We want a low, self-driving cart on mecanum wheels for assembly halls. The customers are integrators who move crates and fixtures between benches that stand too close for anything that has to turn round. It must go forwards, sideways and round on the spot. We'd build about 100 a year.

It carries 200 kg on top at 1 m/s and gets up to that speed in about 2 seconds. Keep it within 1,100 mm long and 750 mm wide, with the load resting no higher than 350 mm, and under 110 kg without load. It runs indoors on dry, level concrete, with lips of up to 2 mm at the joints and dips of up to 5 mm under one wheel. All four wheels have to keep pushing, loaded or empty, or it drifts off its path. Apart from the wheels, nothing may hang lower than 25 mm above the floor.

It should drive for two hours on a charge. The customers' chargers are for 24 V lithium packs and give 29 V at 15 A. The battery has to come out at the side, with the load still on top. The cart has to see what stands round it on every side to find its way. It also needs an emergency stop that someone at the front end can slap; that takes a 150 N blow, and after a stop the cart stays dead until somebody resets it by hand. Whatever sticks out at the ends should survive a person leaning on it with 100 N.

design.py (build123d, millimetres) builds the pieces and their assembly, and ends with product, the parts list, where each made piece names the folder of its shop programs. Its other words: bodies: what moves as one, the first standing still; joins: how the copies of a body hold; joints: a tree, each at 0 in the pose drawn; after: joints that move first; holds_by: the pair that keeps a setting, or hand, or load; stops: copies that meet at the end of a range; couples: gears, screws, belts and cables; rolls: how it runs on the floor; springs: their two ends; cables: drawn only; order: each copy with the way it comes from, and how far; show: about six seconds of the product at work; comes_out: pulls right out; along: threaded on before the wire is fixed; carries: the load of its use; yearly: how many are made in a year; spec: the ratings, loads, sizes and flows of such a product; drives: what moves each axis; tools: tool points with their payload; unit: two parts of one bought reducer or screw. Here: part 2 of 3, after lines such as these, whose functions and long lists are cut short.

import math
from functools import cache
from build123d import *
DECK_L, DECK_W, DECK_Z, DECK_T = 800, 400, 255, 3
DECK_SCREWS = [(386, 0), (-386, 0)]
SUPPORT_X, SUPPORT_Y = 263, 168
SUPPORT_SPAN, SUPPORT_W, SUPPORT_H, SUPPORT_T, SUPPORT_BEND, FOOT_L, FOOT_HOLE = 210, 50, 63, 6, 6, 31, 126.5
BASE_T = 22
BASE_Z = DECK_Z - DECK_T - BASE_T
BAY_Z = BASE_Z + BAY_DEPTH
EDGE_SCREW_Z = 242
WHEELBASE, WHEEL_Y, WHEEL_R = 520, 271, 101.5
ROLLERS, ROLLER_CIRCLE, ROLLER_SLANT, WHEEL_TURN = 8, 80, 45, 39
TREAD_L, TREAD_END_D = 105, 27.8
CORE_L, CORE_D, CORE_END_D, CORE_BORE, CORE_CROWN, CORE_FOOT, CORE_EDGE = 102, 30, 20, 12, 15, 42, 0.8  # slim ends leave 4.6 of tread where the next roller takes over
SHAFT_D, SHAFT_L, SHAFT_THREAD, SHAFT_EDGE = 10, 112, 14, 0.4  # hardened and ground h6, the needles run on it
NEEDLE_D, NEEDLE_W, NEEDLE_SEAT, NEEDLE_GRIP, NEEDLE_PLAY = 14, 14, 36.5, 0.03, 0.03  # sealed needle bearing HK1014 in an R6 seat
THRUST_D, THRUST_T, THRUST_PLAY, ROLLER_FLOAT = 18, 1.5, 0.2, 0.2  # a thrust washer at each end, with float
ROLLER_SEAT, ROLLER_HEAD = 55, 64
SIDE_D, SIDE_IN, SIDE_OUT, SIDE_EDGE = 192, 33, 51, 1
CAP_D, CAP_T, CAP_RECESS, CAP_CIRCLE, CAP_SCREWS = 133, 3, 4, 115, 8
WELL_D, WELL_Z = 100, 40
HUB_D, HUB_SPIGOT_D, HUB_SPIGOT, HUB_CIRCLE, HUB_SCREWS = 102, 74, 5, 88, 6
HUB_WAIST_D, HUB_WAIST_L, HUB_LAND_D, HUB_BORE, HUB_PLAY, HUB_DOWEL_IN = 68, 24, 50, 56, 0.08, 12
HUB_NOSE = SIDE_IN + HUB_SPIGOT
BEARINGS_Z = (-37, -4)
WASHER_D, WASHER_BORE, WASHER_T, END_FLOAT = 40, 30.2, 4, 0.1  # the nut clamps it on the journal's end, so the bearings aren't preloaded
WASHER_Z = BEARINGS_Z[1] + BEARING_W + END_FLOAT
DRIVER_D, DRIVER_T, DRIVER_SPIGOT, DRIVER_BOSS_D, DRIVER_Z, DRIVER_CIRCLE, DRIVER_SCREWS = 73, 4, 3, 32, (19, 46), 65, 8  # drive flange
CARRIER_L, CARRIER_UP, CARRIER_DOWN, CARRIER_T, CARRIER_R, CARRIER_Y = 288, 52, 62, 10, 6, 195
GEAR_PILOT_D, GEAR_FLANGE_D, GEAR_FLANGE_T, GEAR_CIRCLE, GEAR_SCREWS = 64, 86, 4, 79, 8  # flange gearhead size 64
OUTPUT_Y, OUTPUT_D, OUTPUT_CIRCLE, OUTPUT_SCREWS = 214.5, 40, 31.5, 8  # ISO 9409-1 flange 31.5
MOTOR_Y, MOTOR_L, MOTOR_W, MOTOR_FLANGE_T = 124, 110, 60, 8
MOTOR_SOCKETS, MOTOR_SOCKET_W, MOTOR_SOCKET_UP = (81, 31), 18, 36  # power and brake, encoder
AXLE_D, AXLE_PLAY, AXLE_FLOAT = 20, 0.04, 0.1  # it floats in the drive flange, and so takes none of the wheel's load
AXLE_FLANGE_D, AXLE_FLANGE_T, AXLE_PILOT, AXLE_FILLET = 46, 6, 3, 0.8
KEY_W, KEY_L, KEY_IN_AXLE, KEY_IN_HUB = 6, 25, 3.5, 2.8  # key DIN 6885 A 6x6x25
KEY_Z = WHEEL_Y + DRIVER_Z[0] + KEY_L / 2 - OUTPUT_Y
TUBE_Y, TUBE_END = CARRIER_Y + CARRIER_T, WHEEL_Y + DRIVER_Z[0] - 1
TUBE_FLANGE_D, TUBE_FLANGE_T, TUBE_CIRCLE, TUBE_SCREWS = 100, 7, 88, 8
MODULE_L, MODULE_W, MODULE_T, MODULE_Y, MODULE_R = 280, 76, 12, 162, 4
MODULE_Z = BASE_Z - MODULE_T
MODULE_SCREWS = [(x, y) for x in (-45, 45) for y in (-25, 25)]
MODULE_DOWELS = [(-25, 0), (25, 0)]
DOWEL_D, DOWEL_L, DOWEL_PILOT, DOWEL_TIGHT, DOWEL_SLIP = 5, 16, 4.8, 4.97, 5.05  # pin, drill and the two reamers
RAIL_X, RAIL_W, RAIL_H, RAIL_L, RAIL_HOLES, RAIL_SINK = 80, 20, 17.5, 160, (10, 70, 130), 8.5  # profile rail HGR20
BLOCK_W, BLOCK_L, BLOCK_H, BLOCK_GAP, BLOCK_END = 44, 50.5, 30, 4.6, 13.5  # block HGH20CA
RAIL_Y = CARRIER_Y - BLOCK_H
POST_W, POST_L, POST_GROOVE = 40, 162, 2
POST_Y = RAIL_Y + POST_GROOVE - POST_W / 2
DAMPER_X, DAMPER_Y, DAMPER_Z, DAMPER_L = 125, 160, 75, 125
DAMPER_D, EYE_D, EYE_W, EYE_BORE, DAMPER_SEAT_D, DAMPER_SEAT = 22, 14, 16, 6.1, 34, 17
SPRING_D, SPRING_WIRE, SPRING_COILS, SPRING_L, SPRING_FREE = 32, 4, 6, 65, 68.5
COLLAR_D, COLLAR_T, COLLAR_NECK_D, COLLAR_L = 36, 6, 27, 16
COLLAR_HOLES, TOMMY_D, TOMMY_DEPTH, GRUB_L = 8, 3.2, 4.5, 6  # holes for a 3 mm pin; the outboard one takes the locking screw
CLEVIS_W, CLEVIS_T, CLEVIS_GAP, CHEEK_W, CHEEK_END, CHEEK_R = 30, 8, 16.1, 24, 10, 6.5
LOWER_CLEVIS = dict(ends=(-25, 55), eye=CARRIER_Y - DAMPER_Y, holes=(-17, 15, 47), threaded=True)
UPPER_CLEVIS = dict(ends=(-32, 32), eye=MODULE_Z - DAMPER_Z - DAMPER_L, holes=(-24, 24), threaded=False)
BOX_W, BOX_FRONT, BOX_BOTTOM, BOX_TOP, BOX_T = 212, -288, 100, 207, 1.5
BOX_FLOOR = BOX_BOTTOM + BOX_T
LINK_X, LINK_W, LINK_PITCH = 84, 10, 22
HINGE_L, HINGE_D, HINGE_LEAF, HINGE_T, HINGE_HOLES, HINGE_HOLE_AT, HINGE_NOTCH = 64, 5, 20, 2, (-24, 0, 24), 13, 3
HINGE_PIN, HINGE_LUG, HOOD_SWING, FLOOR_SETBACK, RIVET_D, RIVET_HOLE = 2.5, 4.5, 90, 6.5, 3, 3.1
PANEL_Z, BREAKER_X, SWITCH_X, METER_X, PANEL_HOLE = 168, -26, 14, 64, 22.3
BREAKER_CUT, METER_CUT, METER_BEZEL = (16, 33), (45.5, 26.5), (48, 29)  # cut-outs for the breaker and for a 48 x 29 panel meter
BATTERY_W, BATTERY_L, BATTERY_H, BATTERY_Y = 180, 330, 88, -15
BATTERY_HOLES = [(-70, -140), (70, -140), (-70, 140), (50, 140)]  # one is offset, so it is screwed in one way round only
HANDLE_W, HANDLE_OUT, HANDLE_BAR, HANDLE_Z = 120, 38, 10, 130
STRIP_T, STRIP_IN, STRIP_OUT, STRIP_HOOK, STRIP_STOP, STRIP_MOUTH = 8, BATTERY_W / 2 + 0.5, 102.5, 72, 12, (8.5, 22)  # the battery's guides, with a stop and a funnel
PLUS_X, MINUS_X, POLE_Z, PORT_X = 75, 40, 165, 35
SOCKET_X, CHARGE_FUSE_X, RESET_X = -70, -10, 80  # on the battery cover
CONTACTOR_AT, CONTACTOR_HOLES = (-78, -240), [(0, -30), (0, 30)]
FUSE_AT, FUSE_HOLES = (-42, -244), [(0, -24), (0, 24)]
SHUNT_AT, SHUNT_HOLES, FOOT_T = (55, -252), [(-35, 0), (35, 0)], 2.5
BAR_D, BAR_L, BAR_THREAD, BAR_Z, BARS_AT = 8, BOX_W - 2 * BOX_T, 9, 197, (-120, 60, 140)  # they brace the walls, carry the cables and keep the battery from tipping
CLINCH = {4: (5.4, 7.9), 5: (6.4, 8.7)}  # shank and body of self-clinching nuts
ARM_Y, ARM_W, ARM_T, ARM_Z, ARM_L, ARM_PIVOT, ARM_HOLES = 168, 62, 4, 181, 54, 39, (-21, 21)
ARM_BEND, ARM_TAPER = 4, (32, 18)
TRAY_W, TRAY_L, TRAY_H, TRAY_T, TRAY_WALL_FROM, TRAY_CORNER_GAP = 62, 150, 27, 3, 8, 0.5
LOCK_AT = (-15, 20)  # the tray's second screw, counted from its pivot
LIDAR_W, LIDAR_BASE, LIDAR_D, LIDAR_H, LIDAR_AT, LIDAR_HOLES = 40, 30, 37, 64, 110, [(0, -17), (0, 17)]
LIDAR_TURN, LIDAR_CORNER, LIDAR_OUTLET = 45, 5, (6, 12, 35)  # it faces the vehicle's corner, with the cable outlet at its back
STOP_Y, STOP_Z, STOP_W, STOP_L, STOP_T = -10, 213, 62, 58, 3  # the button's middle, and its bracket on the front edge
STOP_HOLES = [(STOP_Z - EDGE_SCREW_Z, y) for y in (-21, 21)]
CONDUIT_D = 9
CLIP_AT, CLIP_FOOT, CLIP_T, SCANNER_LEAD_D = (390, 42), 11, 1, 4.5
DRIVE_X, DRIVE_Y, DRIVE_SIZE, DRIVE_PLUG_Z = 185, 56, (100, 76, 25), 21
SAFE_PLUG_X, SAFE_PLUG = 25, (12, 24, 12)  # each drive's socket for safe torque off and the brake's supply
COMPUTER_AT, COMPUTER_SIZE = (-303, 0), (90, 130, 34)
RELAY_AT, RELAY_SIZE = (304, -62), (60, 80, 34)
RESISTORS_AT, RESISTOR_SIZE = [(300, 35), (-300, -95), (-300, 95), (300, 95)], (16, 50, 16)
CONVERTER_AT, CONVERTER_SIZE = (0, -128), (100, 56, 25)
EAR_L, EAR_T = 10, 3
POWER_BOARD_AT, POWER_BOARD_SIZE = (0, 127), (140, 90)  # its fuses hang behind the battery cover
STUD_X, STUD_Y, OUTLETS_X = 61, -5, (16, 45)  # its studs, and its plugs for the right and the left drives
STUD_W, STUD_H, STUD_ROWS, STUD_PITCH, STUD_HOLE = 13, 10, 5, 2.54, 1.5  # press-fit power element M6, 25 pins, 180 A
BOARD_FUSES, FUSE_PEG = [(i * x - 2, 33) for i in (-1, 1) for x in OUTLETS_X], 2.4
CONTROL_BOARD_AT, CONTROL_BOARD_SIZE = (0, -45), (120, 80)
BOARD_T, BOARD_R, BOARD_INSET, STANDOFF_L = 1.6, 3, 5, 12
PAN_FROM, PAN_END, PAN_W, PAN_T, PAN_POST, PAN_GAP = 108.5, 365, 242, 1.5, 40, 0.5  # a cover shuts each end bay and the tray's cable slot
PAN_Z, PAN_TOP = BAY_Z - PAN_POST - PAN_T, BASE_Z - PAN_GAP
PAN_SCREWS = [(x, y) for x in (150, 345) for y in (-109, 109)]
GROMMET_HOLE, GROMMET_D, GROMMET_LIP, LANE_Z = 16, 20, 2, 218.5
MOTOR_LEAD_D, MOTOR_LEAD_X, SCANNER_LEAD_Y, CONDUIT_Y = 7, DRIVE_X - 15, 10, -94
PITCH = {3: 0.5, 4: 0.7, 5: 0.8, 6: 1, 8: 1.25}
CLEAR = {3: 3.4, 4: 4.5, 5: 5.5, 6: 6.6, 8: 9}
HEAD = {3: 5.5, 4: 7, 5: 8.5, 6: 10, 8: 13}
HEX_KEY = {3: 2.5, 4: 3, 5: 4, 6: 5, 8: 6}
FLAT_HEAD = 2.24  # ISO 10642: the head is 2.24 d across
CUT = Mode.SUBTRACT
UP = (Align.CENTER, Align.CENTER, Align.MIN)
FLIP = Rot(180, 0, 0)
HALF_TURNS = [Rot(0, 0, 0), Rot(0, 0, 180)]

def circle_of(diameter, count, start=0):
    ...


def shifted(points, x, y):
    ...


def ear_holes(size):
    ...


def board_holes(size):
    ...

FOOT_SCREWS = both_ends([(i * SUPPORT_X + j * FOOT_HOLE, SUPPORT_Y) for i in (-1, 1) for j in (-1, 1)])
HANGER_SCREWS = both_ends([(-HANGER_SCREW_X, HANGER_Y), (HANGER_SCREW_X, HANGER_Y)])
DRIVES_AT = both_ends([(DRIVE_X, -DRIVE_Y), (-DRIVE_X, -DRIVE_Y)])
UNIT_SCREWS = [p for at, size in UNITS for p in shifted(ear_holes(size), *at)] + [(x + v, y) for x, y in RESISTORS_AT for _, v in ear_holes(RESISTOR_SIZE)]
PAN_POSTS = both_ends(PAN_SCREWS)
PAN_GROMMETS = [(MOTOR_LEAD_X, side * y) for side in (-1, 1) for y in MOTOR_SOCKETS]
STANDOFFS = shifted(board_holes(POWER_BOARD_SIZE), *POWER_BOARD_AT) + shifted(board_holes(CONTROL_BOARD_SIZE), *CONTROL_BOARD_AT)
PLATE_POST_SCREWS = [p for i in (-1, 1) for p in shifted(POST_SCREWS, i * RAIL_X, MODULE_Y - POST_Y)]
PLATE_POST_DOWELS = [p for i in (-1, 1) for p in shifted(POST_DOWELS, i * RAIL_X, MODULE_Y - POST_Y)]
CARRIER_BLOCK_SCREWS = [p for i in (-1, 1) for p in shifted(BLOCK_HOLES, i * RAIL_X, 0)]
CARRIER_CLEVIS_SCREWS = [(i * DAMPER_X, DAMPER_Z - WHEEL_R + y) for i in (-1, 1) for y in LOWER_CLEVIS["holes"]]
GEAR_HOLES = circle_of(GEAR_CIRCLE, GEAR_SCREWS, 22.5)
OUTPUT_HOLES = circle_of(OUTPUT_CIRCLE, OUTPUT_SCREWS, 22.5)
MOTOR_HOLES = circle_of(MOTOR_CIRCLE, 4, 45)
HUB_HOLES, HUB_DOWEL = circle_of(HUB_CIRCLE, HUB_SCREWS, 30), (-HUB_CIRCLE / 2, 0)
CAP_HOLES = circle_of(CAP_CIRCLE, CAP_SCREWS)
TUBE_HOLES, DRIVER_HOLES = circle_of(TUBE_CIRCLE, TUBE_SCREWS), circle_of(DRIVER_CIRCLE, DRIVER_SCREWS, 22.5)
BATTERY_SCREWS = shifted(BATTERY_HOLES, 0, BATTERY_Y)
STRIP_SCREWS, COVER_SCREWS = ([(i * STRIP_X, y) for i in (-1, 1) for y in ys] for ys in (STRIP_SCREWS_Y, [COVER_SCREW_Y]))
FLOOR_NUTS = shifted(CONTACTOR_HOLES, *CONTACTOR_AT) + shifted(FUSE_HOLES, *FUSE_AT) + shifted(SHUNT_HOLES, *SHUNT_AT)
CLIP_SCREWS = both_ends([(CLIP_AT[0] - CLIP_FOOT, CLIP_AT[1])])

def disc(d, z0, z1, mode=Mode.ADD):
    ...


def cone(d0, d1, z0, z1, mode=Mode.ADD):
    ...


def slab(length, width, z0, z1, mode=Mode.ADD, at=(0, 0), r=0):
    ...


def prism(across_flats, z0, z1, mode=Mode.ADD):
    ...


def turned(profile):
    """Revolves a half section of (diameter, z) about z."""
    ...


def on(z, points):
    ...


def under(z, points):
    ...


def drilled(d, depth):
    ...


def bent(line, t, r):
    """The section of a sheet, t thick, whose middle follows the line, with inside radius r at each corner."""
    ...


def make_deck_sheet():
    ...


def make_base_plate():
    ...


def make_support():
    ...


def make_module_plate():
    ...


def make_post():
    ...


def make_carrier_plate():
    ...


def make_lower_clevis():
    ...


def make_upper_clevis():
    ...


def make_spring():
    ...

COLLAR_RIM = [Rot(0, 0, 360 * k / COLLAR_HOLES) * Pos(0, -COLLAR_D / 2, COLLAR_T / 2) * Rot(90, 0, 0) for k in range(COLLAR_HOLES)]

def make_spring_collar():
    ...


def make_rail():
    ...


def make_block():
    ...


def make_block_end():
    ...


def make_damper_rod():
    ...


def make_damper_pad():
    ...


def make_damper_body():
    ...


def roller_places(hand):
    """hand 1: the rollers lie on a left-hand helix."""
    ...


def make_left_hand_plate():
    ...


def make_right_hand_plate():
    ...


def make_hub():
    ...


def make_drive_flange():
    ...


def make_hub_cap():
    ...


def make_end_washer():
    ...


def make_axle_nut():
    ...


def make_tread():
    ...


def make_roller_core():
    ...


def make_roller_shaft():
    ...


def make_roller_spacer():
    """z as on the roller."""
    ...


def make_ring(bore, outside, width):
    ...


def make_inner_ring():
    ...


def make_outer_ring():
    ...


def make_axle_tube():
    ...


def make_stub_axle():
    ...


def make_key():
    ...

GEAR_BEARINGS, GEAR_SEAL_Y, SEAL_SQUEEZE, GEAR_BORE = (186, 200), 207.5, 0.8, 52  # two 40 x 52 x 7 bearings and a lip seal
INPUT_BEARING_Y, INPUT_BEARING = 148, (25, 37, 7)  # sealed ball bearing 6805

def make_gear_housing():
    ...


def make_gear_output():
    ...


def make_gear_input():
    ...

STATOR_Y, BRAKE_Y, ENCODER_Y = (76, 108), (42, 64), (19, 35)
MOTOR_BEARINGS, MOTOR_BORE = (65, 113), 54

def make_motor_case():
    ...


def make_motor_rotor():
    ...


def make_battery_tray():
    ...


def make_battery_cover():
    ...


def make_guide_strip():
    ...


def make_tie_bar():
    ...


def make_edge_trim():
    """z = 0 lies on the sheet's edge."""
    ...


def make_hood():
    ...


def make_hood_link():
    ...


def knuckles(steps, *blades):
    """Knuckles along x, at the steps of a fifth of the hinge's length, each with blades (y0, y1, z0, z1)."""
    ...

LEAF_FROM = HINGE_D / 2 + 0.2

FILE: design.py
def make_floor_leaf():
    with BuildPart() as part:
        slab(HINGE_L, HINGE_LEAF - LEAF_FROM, 0, HINGE_T, at=(0, (HINGE_LEAF + LEAF_FROM) / 2))
        knuckles((-2, 0, 2), (0, HINGE_D, 0, HINGE_T))
        Cylinder(HINGE_PIN / 2, HINGE_L, rotation=(0, 90, 0))
        with on(HINGE_T, [(x, HINGE_HOLE_AT) for x in HINGE_HOLES]):
            drilled(RIVET_HOLE, HINGE_T)
    return part.part


def make_hood_leaf():
    with BuildPart() as part:
        slab(HINGE_L, HINGE_T, LEAF_FROM, HINGE_LEAF, at=(0, HINGE_T / 2))
        knuckles((-1, 1), (0, HINGE_T, 0, HINGE_D), (-BOX_T, 0, -HINGE_LUG, 0))  # the lug stops under the other leaf
        Cylinder(HINGE_PIN / 2 + 0.04, HINGE_L, rotation=(0, 90, 0), mode=CUT)
        with Locations(*[Pos(x, 0, HINGE_HOLE_AT) * Rot(90, 0, 0) for x in HINGE_HOLES]):
            drilled(RIVET_HOLE, HINGE_T)
    return part.part


def make_battery():
    with BuildPart() as part:
        slab(BATTERY_W, BATTERY_L, 0, BATTERY_H, r=8)
        with under(0, BATTERY_HOLES):
            drilled(5, 8)
        with Locations(*[Pos(x, -BATTERY_L / 2, POLE_Z - BOX_FLOOR) * Rot(90, 0, 0) for x in (PLUS_X, MINUS_X)]):
            disc(14, 0, 6)  # poles
        slab(20, 32, PANEL_Z - BOX_FLOOR - 8, PANEL_Z - BOX_FLOOR + 8, at=(PORT_X, BATTERY_L / 2), r=2)  # charging port
        low, back = HANDLE_Z - BOX_FLOOR - HANDLE_BAR / 2, (0, BATTERY_L / 2)
        with BuildSketch(Plane.XY.offset(low)):  # pull handle
            with Locations(back):
                RectangleRounded(HANDLE_W, 2 * HANDLE_OUT, 1.5 * HANDLE_BAR)
                RectangleRounded(HANDLE_W - 2 * HANDLE_BAR, 2 * (HANDLE_OUT - HANDLE_BAR), HANDLE_BAR / 2, mode=CUT)
        extrude(amount=HANDLE_BAR)
    return part.part


def footed(length, width, holes):
    slab(length, width, 0, FOOT_T, r=5)
    with on(FOOT_T, holes):
        drilled(CLEAR[5], FOOT_T)


def make_contactor():
    with BuildPart() as part:
        footed(24, 74, CONTACTOR_HOLES)
        slab(44, 44, 0, 42, r=8)
        with on(42, [(-11, -14), (11, -14)]):
            disc(10, 0, 6)  # studs
    return part.part


def make_fuse_holder():
    with BuildPart() as part:
        footed(16, 60, FUSE_HOLES)
        slab(16, 34, 0, 26, r=2)
        slab(4, 11, 26, 32)  # fuse
    return part.part


def make_shunt():
    with BuildPart() as part:
        footed(82, 22, SHUNT_HOLES)
        slab(54, 18, 0, 16)
        with on(16, [(-18, 0), (18, 0)]):
            disc(10, 0, 8)  # studs
    return part.part


# Panel parts: the panel's face is z = 0, the hand comes from +z
def snap_in_body(cut, depth):
    """The body that passes the cut-out, with a spring catch behind the panel at each end."""
    slab(cut[0] - 0.4, cut[1] - 0.4, -depth, 0)
    for side in (-1, 1):
        with BuildSketch(mode=Mode.PRIVATE) as catch:
            Polygon((side * (cut[1] / 2 - 1), -BOX_T), (side * (cut[1] / 2 + 0.5), -BOX_T), (side * (cut[1] / 2 - 1), -BOX_T - 9), align=None)
        extrude(Plane.YZ * catch.sketch, 4, both=True)


def make_breaker():
    with BuildPart() as part:
        slab(18, 36, 0, 14, r=1)
        snap_in_body(BREAKER_CUT, 32)
        slab(10, 14, 11, 14, CUT, at=(0, -5))
        with on(-32, [(0, -8.5), (0, 8.5)]):
            disc(9, -5, 0)  # studs
    return part.part


def make_breaker_lever():
    with BuildPart() as part:
        slab(9, 6, 11, 17, at=(0, -5), r=1)
    return part.part


def make_meter():
    with BuildPart() as part:
        slab(*METER_BEZEL, 0, 2, r=1)
        snap_in_body(METER_CUT, 20)
        slab(METER_CUT[0] - 9, METER_CUT[1] - 7, 0.4, 2, CUT)
        slab(METER_CUT[0] - 7, METER_CUT[1] - 5, 0.4, 1.4, CUT)
    return part.part


def make_meter_window():
    with BuildPart() as part:
        slab(METER_CUT[0] - 7, METER_CUT[1] - 5, 0.4, 1.4)
    return part.part


BARREL_D, BARREL_L = 22, 22  # 22 mm panel switch, IEC 60947-5-1


def barrel(bezel):
    disc(BARREL_D, -BARREL_L, 0)
    cone(28, 26, 0, bezel)


def make_rotary_switch():
    with BuildPart() as part:
        barrel(7)
        disc(22, 7, 10)
        slab(26, 8, 10, 21, r=2)
    return part.part


def make_charge_socket():
    with BuildPart() as part:
        barrel(4)
        slab(10, 6, 0, 4, at=(0, -15))  # the cap's hinge
        with on(4, circle_of(8, 3)):
            drilled(2.5, 14)  # plus, minus and pilot: female contacts, sunk in the insulator
    return part.part


def make_socket_cap():
    with BuildPart() as part:
        disc(26, 4, 7)
        slab(10, 36, 4, 7, r=1)
    return part.part


def make_reset_button():
    with BuildPart() as part:
        barrel(5)
        disc(18, 5, 7)
    return part.part


def make_stop_switch():
    with BuildPart() as part:
        barrel(5)
    return part.part


def make_stop_knob():
    with BuildPart() as part:
        with BuildSketch(Plane.XZ):
            with BuildLine():
                Polyline((0, 20), (0, 5), (9, 5), (9, 9), (14, 10), (14, 17))
                RadiusArc((14, 17), (0, 20), -34)
            make_face()
        revolve(axis=Axis.Z)
    return part.part


def make_panel_nut():
    with BuildPart() as part:
        prism(26, 0, 5)
        disc(BARREL_D, 0, 5, CUT)
    return part.part


# Outriggers
def make_lidar_bracket():
    """x = 0 is the deck's end, z = 0 the underside of the shelf."""
    with BuildPart() as part:
        extrude(Plane.XZ * bent([(ARM_T / 2, DECK_Z - ARM_Z), (ARM_T / 2, ARM_T / 2), (ARM_L, ARM_T / 2)], ARM_T, ARM_BEND), ARM_W / 2, both=True)
        with BuildSketch():
            for i in (-1, 1):
                Polygon(*[(ARM_L, i * ARM_W / 2), (ARM_L - ARM_TAPER[0], i * ARM_W / 2), (ARM_L, i * (ARM_W / 2 - ARM_TAPER[1]))][::i], align=None)
        extrude(amount=ARM_T, mode=CUT)
        with Locations(*[Pos(ARM_T, y, EDGE_SCREW_Z - ARM_Z) * Rot(0, 90, 0) for y in ARM_HOLES]):
            drilled(CLEAR[5], ARM_T)
        with on(ARM_T, [(ARM_PIVOT, 0)]):
            drilled(CLEAR[8], ARM_T)
        with on(ARM_T, [(ARM_PIVOT + LOCK_AT[0], LOCK_AT[1])]):
            drilled(4, ARM_T)
    return part.part


def make_lidar_tray():
    """The origin is the pivot, under the floor."""
    side, floor, flat, bend_y = (TRAY_W - TRAY_T) / 2, TRAY_T / 2, TRAY_W - 4 * TRAY_T, TRAY_L - 2 * TRAY_T
    with BuildPart() as part:
        disc(flat, 0, TRAY_T)
        slab(flat, bend_y, 0, TRAY_T, at=(0, bend_y / 2))
        extrude(Plane.XZ.offset(-TRAY_WALL_FROM) * bent([(-side, TRAY_H), (-side, floor), (side, floor), (side, TRAY_H)], TRAY_T, TRAY_T), bend_y - TRAY_WALL_FROM, dir=(0, 1, 0))
        extrude(Plane.YZ * bent([(bend_y - 5, floor), (TRAY_L - floor, floor), (TRAY_L - floor, TRAY_H)], TRAY_T, TRAY_T), flat / 2, both=True)
        # the walls reach round the corner reliefs
        slab(TRAY_W, TRAY_T, 3 * TRAY_T, TRAY_H, at=(0, TRAY_L - floor))
        for i in (-1, 1):
            slab(TRAY_T, 2 * (TRAY_T - TRAY_CORNER_GAP), 3 * TRAY_T, TRAY_H, at=(i * side, bend_y))
        with on(TRAY_T, [(0, 0)]):
            drilled(CLEAR[8], TRAY_T)
        with on(TRAY_T, [LOCK_AT]):
            drilled(CLEAR[4], TRAY_T)
        with on(TRAY_T, shifted(LIDAR_HOLES, 0, LIDAR_AT)):
            drilled(CLEAR[3], TRAY_T)
    return part.part


def make_lidar_base():
    with BuildPart() as part:
        with BuildSketch() as plan:
            Rectangle(LIDAR_W, LIDAR_W, rotation=LIDAR_TURN)
            chamfer(plan.vertices(), LIDAR_CORNER)
        extrude(amount=LIDAR_BASE)
        chamfer(part.edges().group_by(Axis.Z)[-1], 1)
        with Locations(Rot(0, 0, LIDAR_TURN) * Pos(1 - (LIDAR_W + LIDAR_OUTLET[0]) / 2, 0, 0)):
            Box(*LIDAR_OUTLET, align=UP)
        with under(0, LIDAR_HOLES):
            drilled(3, 6)
    return part.part


def make_lidar_head():
    with BuildPart() as part:
        cone(LIDAR_D, LIDAR_D - 2, LIDAR_BASE, LIDAR_H - 7)
        disc(LIDAR_D - 1, LIDAR_H - 7, LIDAR_H)
        fillet(part.edges().group_by(Axis.Z)[-1], 1.5)
    return part.part


STOP_FACE = Pos(0, 0, STOP_T)


def make_stop_bracket():
    """z = 0 lies on the base plate's edge, the origin at the button's middle; +x is down."""
    with BuildPart() as part:
        slab(STOP_L, STOP_W, 0, STOP_T, at=(STOP_Z - BASE_Z - BASE_T + STOP_L / 2, 0), r=5)
        with on(STOP_T, STOP_HOLES):
            drilled(CLEAR[5], STOP_T)
        with Locations(STOP_FACE):
            drilled(PANEL_HOLE, STOP_T)
    return part.part


def make_cable_clip():
    """z = 0 is the mounting face; the cable runs along y."""
    r = SCANNER_LEAD_D / 2
    with BuildPart() as part:
        slab(CLIP_FOOT + 5, 10, 0, 2 * CLIP_T, at=(-(CLIP_FOOT + 5) / 2, 0))
        with Locations(Pos(0, 0, r + CLIP_T) * Rot(90, 0, 0)):
            disc(2 * (r + CLIP_T), -5, 5)
            disc(2 * r, -5, 5, CUT)
        with on(2 * CLIP_T, [(-CLIP_FOOT, 0)]):
            drilled(CLEAR[4], 2 * CLIP_T)
    return part.part


# Units in the bays: z = 0 is the mounting face
def cased(size):
    length, width, height = size
    slab(length, width + 2 * EAR_L, 0, EAR_T, r=3)
    slab(length, width, 0, height, r=3)
    with on(EAR_T, ear_holes(size)):
        drilled(CLEAR[4], EAR_T)


def ribbed(size, count):
    length, width, height = size
    with Locations((0, 0, height)):
        with GridLocations(1, width / (count + 1), 1, count):
            Box(length, 3, 6, mode=CUT)


def terminals(size, side, width=16):
    slab(12, width, size[2] - 12, size[2] - 1, at=(side * size[0] / 2, 0))


def make_servo_drive():
    with BuildPart() as part:
        cased(DRIVE_SIZE)
        for y in (-25, 0, 25):
            slab(12, 16, DRIVE_PLUG_Z - 6, DRIVE_SIZE[2], at=(-DRIVE_SIZE[0] / 2, y))  # supply between two bus sockets
        for y in MOTOR_SOCKETS:
            slab(12, 20, 0, DRIVE_SIZE[2] + 6, at=(MOTOR_LEAD_X - DRIVE_X, y - DRIVE_Y))  # motor and encoder sockets
        slab(*SAFE_PLUG[:2], 0, DRIVE_SIZE[2] + SAFE_PLUG[2], at=(SAFE_PLUG_X, 0))
        terminals(DRIVE_SIZE, 1)  # braking resistor
    return part.part


def make_computer():
    with BuildPart() as part:
        cased(COMPUTER_SIZE)
        ribbed(COMPUTER_SIZE, 15)
        for side in (-1, 1):
            terminals(COMPUTER_SIZE, side, 70)
    return part.part


def make_safety_relay():
    with BuildPart() as part:
        cased(RELAY_SIZE)
        for side in (-1, 1):
            terminals(RELAY_SIZE, side, 70)
    return part.part


def make_resistor():
    with BuildPart() as part:
        cased(RESISTOR_SIZE)
        ribbed(RESISTOR_SIZE, 7)
    return part.part


def make_converter():
    with BuildPart() as part:
        cased(CONVERTER_SIZE)
        for side in (-1, 1):
            terminals(CONVERTER_SIZE, side, 30)
    return part.part


def make_bay_cover():
    """The front one, in the product's own x, y and z."""
    side, floor, end, bend_x = (PAN_W - PAN_T) / 2, PAN_Z + PAN_T / 2, PAN_END - PAN_T / 2, PAN_END - 2 * PAN_T
    with BuildPart() as part:
        extrude(Plane.YZ.offset(PAN_FROM) * bent([(-side, PAN_TOP), (-side, floor), (side, floor), (side, PAN_TOP)], PAN_T, PAN_T), bend_x - PAN_FROM, dir=(1, 0, 0))
        extrude(Plane.XZ * bent([(bend_x - 5, floor), (end, floor), (end, PAN_TOP)], PAN_T, PAN_T), PAN_W / 2 - 2 * PAN_T, both=True)
        # the walls reach round the corner reliefs
        slab(PAN_T, PAN_W, PAN_Z + 3 * PAN_T, PAN_TOP, at=(end, 0))
        for i in (-1, 1):
            slab(2 * (PAN_T - PAN_GAP), PAN_T, PAN_Z + 3 * PAN_T, PAN_TOP, at=(bend_x, i * side))
        with under(PAN_Z, PAN_SCREWS):
            drilled(CLEAR[4], PAN_T)
        with under(PAN_Z, PAN_GROMMETS):
            drilled(GROMMET_HOLE, PAN_T)
        with Locations(*[Pos(PAN_END, y, LANE_Z) * Rot(0, 90, 0) for y in (SCANNER_LEAD_Y, CONDUIT_Y)]):
            drilled(GROMMET_HOLE, PAN_T)
    return part.part


def make_grommet(bore):
    """z = 0 is the sheet's outer face."""
    with BuildPart() as part:
        turned([(bore, GROMMET_LIP), (GROMMET_D - 2, GROMMET_LIP), (GROMMET_D, 0), (GROMMET_HOLE, 0), (GROMMET_HOLE, -PAN_T), (GROMMET_HOLE + 2, -PAN_T),
                (GROMMET_HOLE - 1, -PAN_T - GROMMET_LIP), (bore, -PAN_T - GROMMET_LIP)])
    return part.part


def make_board(size, pegs=(), studs=()):
    with BuildPart() as part:
        with BuildSketch():
            RectangleRounded(*size, BOARD_R)
            with Locations(*board_holes(size)):
                Circle(3.2 / 2, mode=CUT)
            for x, y in pegs:
                with Locations((x, -y)):
                    Circle(FUSE_PEG / 2, mode=CUT)
            for x, y in studs:
                with Locations((x, -y)), GridLocations(STUD_PITCH, STUD_PITCH, STUD_ROWS, STUD_ROWS):
                    Circle(STUD_HOLE / 2, mode=CUT)
        extrude(amount=BOARD_T)
    return part.part


def make_power_board():
    return make_board(POWER_BOARD_SIZE, BOARD_FUSES, [(-STUD_X, STUD_Y), (STUD_X, STUD_Y)])


def make_control_board():
    return make_board(CONTROL_BOARD_SIZE)


# Standard parts
def shank(d, length):
    lead = min(0.12 * d, 0.6)
    return [(0, -length), (d - 2 * lead, -length), (d, lead - length)]


@cache
def make_cap_screw(d, length):
    with BuildPart() as part:
        turned([*shank(d, length), (d, 0), (HEAD[d], 0), (HEAD[d], 0.9 * d), (0.9 * HEAD[d], d), (0, d)])
        prism(HEX_KEY[d], 0.45 * d, d, CUT)
    return part.part


@cache
def make_flat_screw(d, length):
    with BuildPart() as part:
        turned([*shank(d, length), (d, -(FLAT_HEAD - 1) * d / 2), (FLAT_HEAD * d, 0), (0, 0)])
        prism(HEX_KEY[d] * 0.8, -0.45 * d, 0, CUT)
    return part.part


@cache
def make_button_screw(d, length):
    with BuildPart() as part:
        turned([*shank(d, length), (d, 0), (1.9 * d, 0), (1.9 * d, 0.1 * d), (1.5 * d, 0.35 * d), (0.8 * d, 0.55 * d), (0, 0.55 * d)])
        prism(HEX_KEY[d] * 0.8, 0.2 * d, d, CUT)
    return part.part


def make_rivet():
    grip = BOX_T + HINGE_T
    head = [(5.2, 0), (4.6, 0.8), (3, 1.5), (0, 1.8)]
    with BuildPart() as part:
        turned([(RIVET_D, 0), *head, *[(d, -grip - z) for d, z in head[::-1]], (RIVET_D, -grip)])
    return part.part


def make_dowel():
    with BuildPart() as part:
        disc(DOWEL_D, 0, DOWEL_L)
        chamfer(part.edges().filter_by(GeomType.CIRCLE), 0.5)
    return part.part


def make_clinch_nut(d):
    with BuildPart() as part:
        disc(CLINCH[d][0], -0.9, 0)
        disc(CLINCH[d][1], 0, 2)
        disc(d, -0.9, 2, CUT)
    return part.part


def make_lock_nut():
    with BuildPart() as part:
        prism(13, 0, 6.8)
        cone(12.2, 10.4, 6.8, 9.2)
        disc(8, 0, 9.2, CUT)
    return part.part


def make_standoff(d, flats, length):
    with BuildPart() as part:
        prism(flats, 0, length)
        disc(d, -5, 0)
        disc(d, length - 2 * d - 1, length, CUT)
    return part.part


def make_grub_screw():
    with BuildPart() as part:
        turned([*shank(3, GRUB_L), (3, 0), (0, 0)])
        prism(1.5, -2, 0, CUT)
    return part.part


# Places. A corner's frame has its origin on the floor under the axle's middle, with the wheel toward its -y.
CORNER_NAMES, HANDS = ["front right", "rear right", "rear left", "front left"], [1, -1, 1, -1]
CORNERS = [side * Pos(i * WHEELBASE / 2, 0, 0) for side in HALF_TURNS for i in (1, -1)]
AXLES = [corner * Pos(0, 0, WHEEL_R) * Rot(90, 0, 0) for corner in CORNERS]
SPINDLES = [axle * Rot(0, 0, WHEEL_TURN) for axle in AXLES]
WHEELS = [spindle * Pos(0, 0, WHEEL_Y) for spindle in SPINDLES]
FACES = [Pos(), FLIP]
ROLLER_PLACES = [wheel * place for wheel, hand in zip(WHEELS, HANDS) for place in roller_places(hand)]
ROLLER_ENDS = [roller * face for roller in ROLLER_PLACES for face in FACES]
WHEEL_SIDES = [wheel * face for wheel in WHEELS for face in FACES]
MODULES = [corner * Pos(0, -MODULE_Y, MODULE_Z) for corner in CORNERS]
RAILS = [corner * Pos(i * RAIL_X, -RAIL_Y, MODULE_Z - POST_L) for corner in CORNERS for i in (-1, 1)]
BLOCKS = [corner * Pos(i * RAIL_X, -RAIL_Y, WHEEL_R) for corner in CORNERS for i in (-1, 1)]
DAMPERS = [corner * Pos(i * DAMPER_X, -DAMPER_Y, DAMPER_Z) for corner in CORNERS for i in (-1, 1)]
LOWER_CLEVISES = [damper * Pos(0, -LOWER_CLEVIS["eye"], 0) * Rot(90, 0, 0) * Rot(0, 180, 0) for damper in DAMPERS]
UPPER_CLEVISES = [damper * Pos(0, 0, MODULE_Z - DAMPER_Z) * HALF_TURNS[1 - n % 2] * FLIP for n, damper in enumerate(DAMPERS)]
PANEL = Pos(0, BOX_FRONT, PANEL_Z) * Rot(90, 0, 0)
COVER = Pos(0, DECK_W / 2 + BOX_T, 0)
SOCKET, RESET = (COVER * Pos(x, 0, PANEL_Z) * Rot(-90, 0, 0) for x in (SOCKET_X, RESET_X))
CHARGE_FUSE = COVER * Pos(CHARGE_FUSE_X, -BOX_T, PANEL_Z) * Rot(90, 0, 0) * Rot(0, 0, 90)
STRIPS = [Pos(0, 0, BOX_FLOOR), Pos(0, 0, BOX_FLOOR + STRIP_T) * Rot(0, 180, 0)]
COLLARS = [damper * Pos(0, 0, DAMPER_SEAT + SPRING_L) for damper in DAMPERS]
SCANNER_GROMMETS, CONDUIT_GROMMETS = ([end * Pos(PAN_END, y, LANE_Z) * Rot(0, 90, 0) for end in HALF_TURNS] for y in (SCANNER_LEAD_Y, CONDUIT_Y))
BARS = [Pos(0, y, BAR_Z) * Rot(0, 90, 0) for y in BARS_AT]
HINGE = Pos(0, BOX_FRONT + BOX_T, BOX_FLOOR)
LINKS = [Pos(x, -DECK_W / 2, EDGE_SCREW_Z - LINK_PITCH / 2) * Rot(90, 0, 0) for x in (-LINK_X, LINK_X)]
ARMS = [end * Pos(DECK_L / 2, ARM_Y, ARM_Z) for end in HALF_TURNS]
TRAYS = [arm * Pos(ARM_PIVOT, 0, ARM_T) for arm in ARMS]
STOP = Pos(DECK_L / 2, STOP_Y, STOP_Z) * Rot(0, 90, 0)
WASHER_M6, WASHER_M8 = (6.4, 12, 1.6), (8.4, 16, 1.6)


def spread(frames, z, points):
    return [frame * Pos(x, y, z) for frame in frames for x, y in points]


def hung(at, drop=0):
    """Under the ceiling of a bay."""
    return Pos(*at, BAY_Z - drop) * FLIP


def copies(places, piece):
    return [place * piece for place in places]


if __name__ == "__main__":
    here, middle = [Pos()], [(0, 0)]
    assembly = Compound(children=[
        Pos(0, 0, BASE_Z) * make_base_plate(),  # Base plate-1
        Pos(0, 0, DECK_Z - DECK_T) * make_deck_sheet(),  # Deck sheet-1
        *copies(spread(HALF_TURNS, DECK_Z, [(-SUPPORT_X, SUPPORT_Y), (SUPPORT_X, SUPPORT_Y)]), make_support()),  # Support
        *copies(spread(here, DECK_Z + SUPPORT_T, FOOT_SCREWS) + spread(here, DECK_Z, DECK_SCREWS), make_ring(*WASHER_M6)),  # Deck washer
        *copies(spread(here, DECK_Z + SUPPORT_T + WASHER_M6[2], FOOT_SCREWS), make_cap_screw(6, 20)),  # Foot screw
        *copies(spread(here, DECK_Z + WASHER_M6[2], DECK_SCREWS), make_cap_screw(6, 16)),  # Deck screw

        *copies(MODULES, make_module_plate()),  # Module plate
        *copies(spread(MODULES, MODULE_T + BASE_T - 8.5, MODULE_SCREWS), make_cap_screw(8, 25)),  # Module screw
        *copies(spread(MODULES, MODULE_T - DOWEL_L / 2, MODULE_DOWELS), make_dowel()),  # Module dowel
        *copies([rail * Pos(0, RAIL_Y - POST_Y, 0) for rail in RAILS], make_post()),  # Post
        *copies(spread(MODULES, MODULE_T - 6.5, PLATE_POST_SCREWS), make_cap_screw(6, 20)),  # Post screw
        *copies(spread(MODULES, -DOWEL_L / 2, PLATE_POST_DOWELS), make_dowel()),  # Post dowel
        *copies(RAILS, make_rail()),  # Rail
        *copies([rail * Pos(0, RAIL_SINK - RAIL_H, z) * Rot(90, 0, 0) for rail in RAILS for z in RAIL_HOLES], make_cap_screw(5, 20)),  # Rail screw
        *copies(BLOCKS, make_block()),  # Block
        *copies([block * Pos(0, 0, z) for block in BLOCKS for z in (-BLOCK_L / 2 - BLOCK_END, BLOCK_L / 2)], make_block_end()),  # Block end
        *copies(spread(AXLES, CARRIER_Y, middle), make_carrier_plate()),  # Carrier plate
        *copies(spread(AXLES, CARRIER_Y + CARRIER_T - 5.5, CARRIER_BLOCK_SCREWS), make_cap_screw(5, 10)),  # Block screw
        *copies(LOWER_CLEVISES, make_lower_clevis()),  # Lower clevis
        *copies(spread(AXLES, CARRIER_Y + CARRIER_T - 5.5, CARRIER_CLEVIS_SCREWS), make_cap_screw(5, 12)),  # Lower clevis screw
        *copies(UPPER_CLEVISES, make_upper_clevis()),  # Upper clevis
        *copies(spread(UPPER_CLEVISES, CLEVIS_T, [(0, y) for y in UPPER_CLEVIS["holes"]]), make_cap_screw(5, 16)),  # Upper clevis screw
        *copies([c * Pos(CLEVIS_W / 2, 0, LOWER_CLEVIS["eye"]) * Rot(0, 90, 0) for c in LOWER_CLEVISES], make_flat_screw(6, 30)),  # Lower eye screw

        *copies([c * Pos(CLEVIS_W / 2, 0, UPPER_CLEVIS["eye"]) * Rot(0, 90, 0) for c in UPPER_CLEVISES], make_flat_screw(6, 30)),  # Upper eye screw
        *copies(DAMPERS, make_damper_body()),  # Damper body
        *copies(DAMPERS, make_damper_rod()),  # Damper rod
        *copies(DAMPERS, make_damper_pad()),  # Damper pad
        *copies(spread(DAMPERS, DAMPER_SEAT, middle), make_spring()),  # Spring
        *copies(COLLARS, make_spring_collar()),  # Spring collar
        *copies([collar * COLLAR_RIM[0] * Pos(0, 0, GRUB_L - (COLLAR_D - DAMPER_D) / 2) for collar in COLLARS], make_grub_screw()),  # Collar screw

        *copies(AXLES, make_gear_housing()),  # Gear housing
        *copies(SPINDLES, make_gear_output()),  # Gear output
        *copies(AXLES, make_gear_input()),  # Gear input
        *copies([axle * Pos(0, 0, y) for axle in AXLES for y in GEAR_BEARINGS], make_ring(OUTPUT_D + 0.04, GEAR_BORE, 7)),  # Gear bearing
        *copies(spread(AXLES, INPUT_BEARING_Y, middle), make_ring(*INPUT_BEARING)),  # Input bearing
        *copies(spread(AXLES, GEAR_SEAL_Y, middle), make_ring(OUTPUT_D - 2 * SEAL_SQUEEZE, GEAR_BORE, 4)),  # Gear seal
        *copies([p * FLIP for p in spread(AXLES, CARRIER_Y - GEAR_FLANGE_T, GEAR_HOLES)], make_cap_screw(4, 12)),  # Gear screw
        *copies(AXLES, make_motor_case()),  # Motor case
        *copies(spread(AXLES, STATOR_Y[0], middle), make_ring(30, MOTOR_BORE, STATOR_Y[1] - STATOR_Y[0])),  # Motor stator
        *copies(AXLES, make_motor_rotor()),  # Motor rotor
        *copies([axle * Pos(0, 0, y) for axle in AXLES for y in MOTOR_BEARINGS], make_ring(15.04, 32, 9)),  # Motor bearing
        *copies(spread(AXLES, BRAKE_Y[0], middle), make_ring(18, MOTOR_BORE, BRAKE_Y[1] - BRAKE_Y[0])),  # Motor brake
        *copies(spread(AXLES, ENCODER_Y[0], middle), make_ring(9, MOTOR_BORE, ENCODER_Y[1] - ENCODER_Y[0])),  # Motor encoder
        *copies([p * FLIP for p in spread(AXLES, MOTOR_Y - MOTOR_FLANGE_T, MOTOR_HOLES)], make_cap_screw(5, 16)),  # Motor screw
        *copies(spread(SPINDLES, OUTPUT_Y, middle), make_stub_axle()),  # Stub axle
        *copies(spread(SPINDLES, OUTPUT_Y + AXLE_FLANGE_T, OUTPUT_HOLES), make_cap_screw(5, 12)),  # Axle screw
        *copies(spread(SPINDLES, OUTPUT_Y + KEY_Z, [(AXLE_D / 2 - KEY_IN_AXLE, 0)]), make_key()),  # Key
        *copies(AXLES, make_axle_tube()),  # Axle tube
        *copies(spread(AXLES, TUBE_Y + TUBE_FLANGE_T, TUBE_HOLES), make_cap_screw(5, 16)),  # Tube screw
        *copies([wheel * Pos(0, 0, z) for wheel in WHEELS for z in BEARINGS_Z], make_inner_ring()),  # Inner ring
        *copies([wheel * Pos(0, 0, z) for wheel in WHEELS for z in BEARINGS_Z], make_outer_ring()),  # Outer ring
        *copies(spread(WHEELS, WASHER_Z, middle), make_end_washer()),  # End washer
        *copies(spread(WHEELS, WASHER_Z + WASHER_T, middle), make_axle_nut()),  # Axle nut

        *copies(WHEELS, make_hub()),  # Hub
        *copies([wheel * face for wheel in WHEELS[0::2] for face in FACES], make_left_hand_plate()),  # Left-hand plate
        *copies([wheel * face for wheel in WHEELS[1::2] for face in FACES], make_right_hand_plate()),  # Right-hand plate
        *copies(spread(WHEEL_SIDES, WELL_Z, HUB_HOLES), make_cap_screw(6, 20)),  # Hub screw
        *copies(spread(WHEEL_SIDES, SIDE_IN - HUB_DOWEL_IN, [HUB_DOWEL]), make_dowel()),  # Hub dowel
        *copies(WHEELS, make_drive_flange()),  # Drive flange
        *copies(spread(WHEELS, HUB_NOSE + DRIVER_T, DRIVER_HOLES), make_cap_screw(4, 12)),  # Flange screw
        *copies(spread(WHEELS, SIDE_OUT - CAP_RECESS, middle), make_hub_cap()),  # Hub cap
        *copies(spread(WHEELS, SIDE_OUT - CAP_RECESS + CAP_T, CAP_HOLES), make_flat_screw(4, 8)),  # Cap screw
        *copies(ROLLER_PLACES, make_tread()),  # Tread
        *copies(ROLLER_PLACES, make_roller_core()),  # Roller core
        *copies(ROLLER_PLACES, make_roller_shaft()),  # Roller shaft
        *copies(spread(ROLLER_ENDS, NEEDLE_SEAT, middle), make_ring(SHAFT_D + NEEDLE_PLAY, NEEDLE_D, NEEDLE_W)),  # Needle bearing
        *copies(spread(ROLLER_ENDS, CORE_L / 2, middle), make_ring(SHAFT_D + THRUST_PLAY, THRUST_D, THRUST_T)),  # Thrust washer
        *copies(ROLLER_ENDS, make_roller_spacer()),  # Roller spacer
        *copies(spread(ROLLER_ENDS, ROLLER_HEAD, middle), make_cap_screw(6, 20)),  # Roller screw

        Pos() * make_battery_tray(),  # Battery tray-1
        *copies([p * FLIP for p in spread(here, BASE_Z - BOX_T, HANGER_SCREWS) + spread(here, BOX_BOTTOM, FLOOR_NUTS)], make_clinch_nut(5)),  # Tray nut
        *copies(spread(here, BASE_Z + BASE_T - 5.5, HANGER_SCREWS), make_cap_screw(5, 20)),  # Hanger screw
        *copies(spread(HALF_TURNS, BOX_TOP, [((BOX_W - BOX_T) / 2, 0)]), make_edge_trim()),  # Edge trim
        *copies(BARS, make_tie_bar()),  # Tie bar
        *copies([bar * face * Pos(0, 0, BOX_W / 2) for bar in BARS for face in FACES], make_button_screw(4, 8)),  # Bar screw
        *copies(STRIPS, make_guide_strip()),  # Guide strip
        *copies([p * FLIP for p in spread(here, BOX_BOTTOM, STRIP_SCREWS)], make_button_screw(4, 8)),  # Strip screw
        Pos(0, BATTERY_Y, BOX_FLOOR) * make_battery(),  # Battery-1
        *copies([p * FLIP for p in spread(here, BOX_BOTTOM, BATTERY_SCREWS)], make_button_screw(5, 8)),  # Battery screw
        Pos(*CONTACTOR_AT, BOX_FLOOR) * make_contactor(),  # Contactor-1
        Pos(*FUSE_AT, BOX_FLOOR) * make_fuse_holder(),  # Fuse holder-1
        Pos(*SHUNT_AT, BOX_FLOOR) * make_shunt(),  # Shunt-1
        *copies(spread(here, BOX_FLOOR + FOOT_T, FLOOR_NUTS), make_cap_screw(5, 6)),  # Floor screw
        Pos() * make_battery_cover(),  # Battery cover-1
        *copies([p * FLIP for p in spread(here, BOX_BOTTOM - BOX_T, COVER_SCREWS)], make_cap_screw(4, 10)),  # Lower cover screw
        *copies([COVER * Pos(x, 0, EDGE_SCREW_Z) * Rot(-90, 0, 0) for x in (-LINK_X, LINK_X)], make_cap_screw(4, 10)),  # Upper cover screw
        SOCKET * make_charge_socket(),  # Charge socket-1
        SOCKET * make_socket_cap(),  # Socket cap-1
        CHARGE_FUSE * make_fuse_holder(),  # Charge fuse-1
        *copies([p * FLIP for p in spread([CHARGE_FUSE], -BOX_T, FUSE_HOLES)], make_clinch_nut(5)),  # Cover nut
        *copies(spread([CHARGE_FUSE], FOOT_T, FUSE_HOLES), make_cap_screw(5, 6)),  # Holder screw
        RESET * make_reset_button(),  # Reset button-1
        Pos() * make_hood(),  # Hood-1
        HINGE * make_floor_leaf(),  # Floor leaf-1
        HINGE * make_hood_leaf(),  # Hood leaf-1
        *copies([HINGE * Pos(x, -BOX_T, HINGE_HOLE_AT) * Rot(90, 0, 0) for x in HINGE_HOLES] + [HINGE * Pos(x, HINGE_HOLE_AT, -BOX_T) * FLIP for x in HINGE_HOLES], make_rivet()),  # Rivet
        *copies(LINKS, make_hood_link()),  # Hood link
        *copies([link * Pos(0, -LINK_PITCH / 2, -BOX_T) * FLIP for link in LINKS], make_clinch_nut(4)),  # Hood nut
        *copies(spread(LINKS, BOX_T, [(0, -LINK_PITCH / 2)]), make_cap_screw(4, 6)),  # Link screw
        *copies(spread(LINKS, BOX_T, [(0, LINK_PITCH / 2)]), make_cap_screw(4, 10)),  # Hood screw
        PANEL * Pos(BREAKER_X, 0, 0) * make_breaker(),  # Breaker-1
        PANEL * Pos(BREAKER_X, 0, 0) * make_breaker_lever(),  # Breaker lever-1
        PANEL * Pos(SWITCH_X, 0, 0) * make_rotary_switch(),  # Rotary switch-1
        PANEL * Pos(METER_X, 0, 0) * make_meter(),  # Meter-1
        PANEL * Pos(METER_X, 0, 0) * make_meter_window(),  # Meter window-1
        *copies([PANEL * Pos(SWITCH_X, 0, -BOX_T) * FLIP, SOCKET * Pos(0, 0, -BOX_T) * FLIP, STOP * STOP_FACE * Pos(0, 0, -STOP_T) * FLIP, RESET * Pos(0, 0, -BOX_T) * FLIP], make_panel_nut()),  # Panel nut

        *copies(ARMS, make_lidar_bracket()),  # Lidar bracket
        *copies([arm * Pos(ARM_T, y, EDGE_SCREW_Z - ARM_Z) * Rot(0, 90, 0) for arm in ARMS for y in ARM_HOLES], make_cap_screw(5, 12)),  # Bracket screw
        *copies(TRAYS, make_lidar_tray()),  # Lidar tray
        *copies(spread(TRAYS, TRAY_T, middle), make_ring(*WASHER_M8)),  # Pivot washer
        *copies(spread(TRAYS, TRAY_T + WASHER_M8[2], middle), make_cap_screw(8, 20)),  # Pivot screw
        *copies([tray * Pos(0, 0, -ARM_T) * FLIP for tray in TRAYS], make_lock_nut()),  # Pivot nut
        *copies(spread(TRAYS, TRAY_T, [LOCK_AT]), make_cap_screw(4, 8)),  # Lock screw
        *copies(spread(TRAYS, TRAY_T, [(0, LIDAR_AT)]), make_lidar_base()),  # Lidar base
        *copies(spread(TRAYS, TRAY_T, [(0, LIDAR_AT)]), make_lidar_head()),  # Lidar head
        *copies([p * FLIP for p in spread(TRAYS, 0, shifted(LIDAR_HOLES, 0, LIDAR_AT))], make_cap_screw(3, 8)),  # Lidar screw
        STOP * make_stop_bracket(),  # Stop bracket-1
        *copies(spread([STOP], STOP_T, STOP_HOLES), make_cap_screw(5, 12)),  # Stop screw
        STOP * STOP_FACE * make_stop_switch(),  # Stop switch-1
        STOP * STOP_FACE * make_stop_knob(),  # Stop knob-1
        *copies([end * Pos(*CLIP_AT, BASE_Z) * FLIP for end in HALF_TURNS], make_cable_clip()),  # Cable clip
        *copies([p * FLIP for p in spread(here, BASE_Z - 2 * CLIP_T, CLIP_SCREWS)], make_cap_screw(4, 10)),  # Clip screw

        *copies([hung((x, y)) * Rot(0, 0, 180 * (x < 0)) for x, y in DRIVES_AT], make_servo_drive()),  # Servo drive
        hung(COMPUTER_AT) * make_computer(),  # Computer-1
        hung(RELAY_AT) * make_safety_relay(),  # Safety relay-1
        *copies([hung(at) * Rot(0, 0, 90) for at in RESISTORS_AT], make_resistor()),  # Braking resistor
        hung(CONVERTER_AT) * make_converter(),  # Converter-1
        *copies([hung(at, EAR_T) for at in UNIT_SCREWS], make_cap_screw(4, 8)),  # Unit screw
        *copies([hung(at) for at in STANDOFFS], make_standoff(3, 5.5, STANDOFF_L)),  # Standoff
        hung(POWER_BOARD_AT, STANDOFF_L) * make_power_board(),  # Power board-1
        hung(CONTROL_BOARD_AT, STANDOFF_L) * make_control_board(),  # Control board-1
        *copies([hung(at, STANDOFF_L + BOARD_T) for at in STANDOFFS], make_cap_screw(3, 6)),  # Board screw
        *copies([hung(at) for at in PAN_POSTS], make_standoff(4, 7, PAN_POST)),  # Cover standoff
        *copies(HALF_TURNS, make_bay_cover()),  # Bay cover
        *copies([hung(at, PAN_POST + PAN_T) for at in PAN_POSTS], make_button_screw(4, 8)),  # Bay screw
        *copies([p * FLIP for p in spread(HALF_TURNS, PAN_Z, PAN_GROMMETS)], make_grommet(MOTOR_LEAD_D)),  # Motor grommet
        *copies(SCANNER_GROMMETS, make_grommet(SCANNER_LEAD_D)),  # Scanner grommet
        CONDUIT_GROMMETS[0] * make_grommet(CONDUIT_D),  # Conduit grommet-1
        CONDUIT_GROMMETS[1] * make_grommet(0),  # Blind grommet-1
    ])


def each(name, k, count=1):
    """The copies of a piece that belong to the k-th corner, roller or outrigger."""
    return [f"{name}-{k * count + i + 1}" for i in range(count)]


def every(k, **counts):
    return [copy for name, count in counts.items() for copy in each(name.replace("_", " "), k, count)]


def side_plates(k):
    return each("Left-hand plate" if HANDS[k] > 0 else "Right-hand plate", k // 2, 2)


def point(frame, x=0, y=0, z=0):
    return [round(v, 3) for v in (frame * Pos(x, y, z)).position]


def way(frame, x=0, y=0, z=1):
    return [round(v, 6) for v in (frame * Pos(x, y, z)).position - frame.position]


def put(names, direction=None, travel=30):
    return {"put": names, "from": direction, "travel": travel} if direction else {"put": names}


def made(folder, material, finish=None, **more):
    return {"folder": folder, "material": material, "finish": finish or material, **more}


def bought(name, finish, grams=None, **more):
    return {"bought": name, "finish": finish, **({"grams": grams} if grams else {}), **more}


def thread(d, start, end, male=False, pitch=None):
    return {"male": male, "d": d, "pitch": pitch or PITCH[d], "from": list(start), "to": list(end)}


def cable(d, corners, finish="black rubber", first="frame", last="frame"):
    """Straight runs, joined by bends of three diameters' radius, from a terminal on the body first to one on the body last."""
    points = [Vector(p) for p in corners]
    ways = [(b - a).normalized() for a, b in zip(points, points[1:])]
    through = [(points[0], ways[0])]
    for p, a, b in zip(points[1:], ways, ways[1:]):
        reach = 3 * d * math.tan(math.radians(a.get_angle(b)) / 2)
        through += [(p - a * reach, a), (p + b * reach, b)]
    through.append((points[-1], ways[-1]))
    kept = [through[0], *[b for a, b in zip(through, through[1:]) if (b[0] - a[0]).dot(b[1]) > 0.5]]
    return {"d": d, "finish": finish, "through": [[last if k else first, [round(v, 1) for v in p], [round(v, 3) for v in w]] for k, (p, w) in enumerate(kept)]}


def hanging(d, stations, then=()):
    """A cable that hangs free through (point, direction), and may go on in straight runs."""
    through = [["frame", list(p), list(w)] for p, w in stations]
    return {"d": d, "finish": "black rubber", "through": through + (cable(d, [stations[-1][0], *then])["through"][1:] if then else [])}


def motor_lead(k, y, finish):
    """From the drive down through its grommet to the motor, in a loop that takes up the spring travel."""
    x, y, z = point(AXLES[k], 0, MOTOR_SOCKET_UP, y)
    end, carrier = math.copysign(1, x), f"{CORNER_NAMES[k]} carrier"
    return {"d": MOTOR_LEAD_D, "finish": finish, "through": [
        ["frame", [end * MOTOR_LEAD_X, y, BAY_Z - DRIVE_SIZE[2] - 6], [0, 0, -1]], ["frame", [end * MOTOR_LEAD_X, y, PAN_Z - 2 * GROMMET_LIP], [0, 0, -1]],
        [carrier, [x - end * 25, y, z], [end, 0, 0]], [carrier, [x - end * MOTOR_SOCKET_W / 2, y, z], [end, 0, 0]]]}


def scanner_lead(k, last_x):
    """A free loop from the scanner's outlet, then through its clip and its grommet to the computer."""
    end = (1, -1)[k]
    loop = [((421.3, 260.3, 200), (-1, -1, 0)), ((421, 222, 209), (0.4, -1, 0.25)), ((457, 168, 214), (0.65, -0.75, -0.1)), ((490, 125, 197), (0.3, -0.9, -0.35)),
            ((478, 80, 186), (-0.8, -0.6, 0)), ((430, 65, 200), (-1, 0, 0.6))]
    run = [(CLIP_X, 65, CLIP_Z), (CLIP_X, 32, CLIP_Z), (CLIP_X, SCANNER_LEAD_Y, LANE_Z), (end * last_x, SCANNER_LEAD_Y, LANE_Z)]
    return hanging(SCANNER_LEAD_D, [((end * x, end * y, z), (end * u, end * v, w)) for (x, y, z), (u, v, w) in loop], [(end * x, end * y, z) for x, y, z in run])


def cover_loop(x, z, top):
    """From a terminal on the battery cover down beside the handle, and up again along the tray's wall."""
    wall = math.copysign(WALL_X, x)
    return [(x, 179.5, z), (x, LOOP_Y[0], z), (x, LOOP_Y[0], LOOP_Z), (x, LOOP_Y[1], LOOP_Z), (wall, LOOP_Y[1], LOOP_Z), (wall, LOOP_Y[1], top)]


def resistor_lead(k):
    (x, y), end, side = RESISTORS_AT[k], *[math.copysign(1, v) for v in DRIVES_AT[k]]
    return cable(3.5, [(end * 241, side * DRIVE_Y, 228), (end * 254, side * DRIVE_Y, 228), (end * 254, y, 235), (x - end * RESISTOR_SIZE[1] / 2, y, 235)])


def roller_steps(n):
    ends = ROLLER_ENDS[2 * n:2 * n + 2]
    return [put(each("Roller core", n)), put(each("Tread", n), way(ends[0]), TREAD_L),
            *[put(each("Needle bearing", 2 * n + i), way(end), 20) for i, end in enumerate(ends)], put(each("Roller shaft", n), way(ends[0]), SHAFT_L),
            *[put(each(name, 2 * n + i), way(end), 8) for name in ("Thrust washer", "Roller spacer") for i, end in enumerate(ends)]]


def wheel_steps(k):
    """The outer plate lies loose on its spigot while the rollers drop into their pockets."""
    rollers, (out, back) = range(k * ROLLERS, (k + 1) * ROLLERS), (way(side) for side in WHEEL_SIDES[2 * k:2 * k + 2])
    steps = [*[{"group": f"roller {n + 1}", "steps": roller_steps(n)} for n in rollers], put(each("Hub", k)),
             put(every(2 * k, Inner_ring=1, Outer_ring=1), back, 20), put(every(2 * k + 1, Inner_ring=1, Outer_ring=1), out, 50)]
    for i, (plate, side) in enumerate(zip(side_plates(k), (out, back))):
        steps += [put(each("Hub dowel", 2 * k + i), side, 20), put([plate], side, 20)]
    return [*steps, put(each("Hub screw", 2 * k + 1, HUB_SCREWS), back, 35), *[put([f"@roller {n + 1}"], way(ROLLER_PLACES[n], 1, 0, 0), 50) for n in rollers],
            put(each("Hub screw", 2 * k, HUB_SCREWS), out, 35), *[put(each("Roller screw", e), way(ROLLER_ENDS[e]), 30) for n in rollers for e in (2 * n, 2 * n + 1)]]


def carrier_steps(k):
    out, back = way(AXLES[k]), way(AXLES[k], z=-1)
    return [put(each("Carrier plate", k)),
            put(every(k, Gear_housing=1, Gear_output=1, Gear_input=1, Gear_bearing=2, Input_bearing=1, Gear_seal=1), back), put(each("Gear screw", k, GEAR_SCREWS), back, 85),
            put(every(k, Motor_case=1, Motor_stator=1, Motor_rotor=1, Motor_bearing=2, Motor_brake=1, Motor_encoder=1), back, 40), put(each("Motor screw", k, 4), back, 125),
            put(each("Stub axle", k), out, 10), put(each("Axle screw", k, OUTPUT_SCREWS), out, 120),
            put(each("Axle tube", k), out, 120), put(each("Tube screw", k, TUBE_SCREWS), out, 30), put(each("Key", k), way(SPINDLES[k], 1, 0, 0), 20)]


def strut_steps(n):
    return [put(every(n, Damper_body=1, Damper_rod=1, Damper_pad=1)), put(each("Spring", n), ABOVE, 120), put(each("Spring collar", n), ABOVE, 55),
            put(each("Collar screw", n), way(COLLARS[n] * COLLAR_RIM[0]), 10),
            put(each("Lower clevis", n), way(LOWER_CLEVISES[n], z=-1), 30), put(each("Lower eye screw", n), way(LOWER_CLEVISES[n], 1, 0, 0), 32),
            put(each("Upper clevis", n), ABOVE, 25), put(each("Upper eye screw", n), way(UPPER_CLEVISES[n], 1, 0, 0), 32)]


def module_steps(k):
    out, back, pair = way(AXLES[k]), way(AXLES[k], z=-1), (2 * k, 2 * k + 1)
    return [{"group": f"carrier {k + 1}", "steps": carrier_steps(k)},
            *[{"group": f"strut {n + 1}", "steps": strut_steps(n)} for n in pair],
            put(each("Module plate", k)), put(each("Post dowel", k, 4), BELOW, 12), put(each("Post", k, 2), BELOW, 12), put(each("Post screw", k, 4), ABOVE),
            put(each("Rail", k, 2), out), put(each("Rail screw", k, 6), out, 35), *[put(every(n, Block=1, Block_end=2), BELOW, 90) for n in pair],
            put([f"@carrier {k + 1}"], out, 200), put(each("Block screw", k, 8), out, 20),
            *[put([f"@strut {n + 1}"], back, 80) for n in pair], put(each("Lower clevis screw", k, 6), out, 20),
            *[{"put": each("Upper clevis screw", n, 2), "path": [[0, 0, -20], way(CORNERS[k], i * 40, 0, 0)]} for n, i in zip(pair, (-1, 1))],
            put(each("Module dowel", k, 2), ABOVE, 12)]


ABOVE, BELOW, RIGHT, LEFT = [0, 0, 1], [0, 0, -1], [0, -1, 0], [0, 1, 0]
STAINLESS, ALUMINIUM = "stainless steel 304", "aluminium 6061-T6"
BLACK, DARK_STEEL, BLACK_PLASTIC = "#1f1f22 paint", "blackened steel", "#1c1c1e plastic"
MOTOR = "brushless servo motor 60 mm 24 V 200 W 0.64 Nm 3000 rpm with 24 V spring brake and 2500 line encoder"
GEARHEAD = "planetary gearbox size 64 30:1 with flange output"
GUIDE = "linear guide HGR20 x 160 with block HGH20CA"
DAMPER = "oil damper 125 mm between eyes, 25 mm stroke"
SCANNER = "2D laser scanner 270 degrees 12 V 3 W"
STOP_HINGE = "stainless stop hinge 64 x 40 that opens flat"
BREAKER, METER, STOP_BUTTON = "snap-in DC circuit breaker 32 V 100 A, slow", "snap-in panel volt and ampere meter 48 x 29, 24 V, for a 75 mV shunt", "emergency stop switch 22 mm 2 NC 24 V 3 A"
WHEEL_BEARING, CHARGE_SOCKET = "sealed ball bearing 6907, 35 x 55 x 10", "charging socket 22 mm 30 V 20 A, two sunk female contacts and a pilot, with a spring cap"
BARREL_THREAD = [thread(BARREL_D, (0, 0, 0), (0, 0, -BARREL_L), True, 1.5)]
PAYLOAD = 200  # kg
FOUR = range(4)
PLUG_Z, BOARD_PLUG_Z, RUN_Z, OVER_BATTERY_Z, TRUNK_Z = BAY_Z - DRIVE_PLUG_Z, 225, 213, 203, 205.5  # heights at which cables run
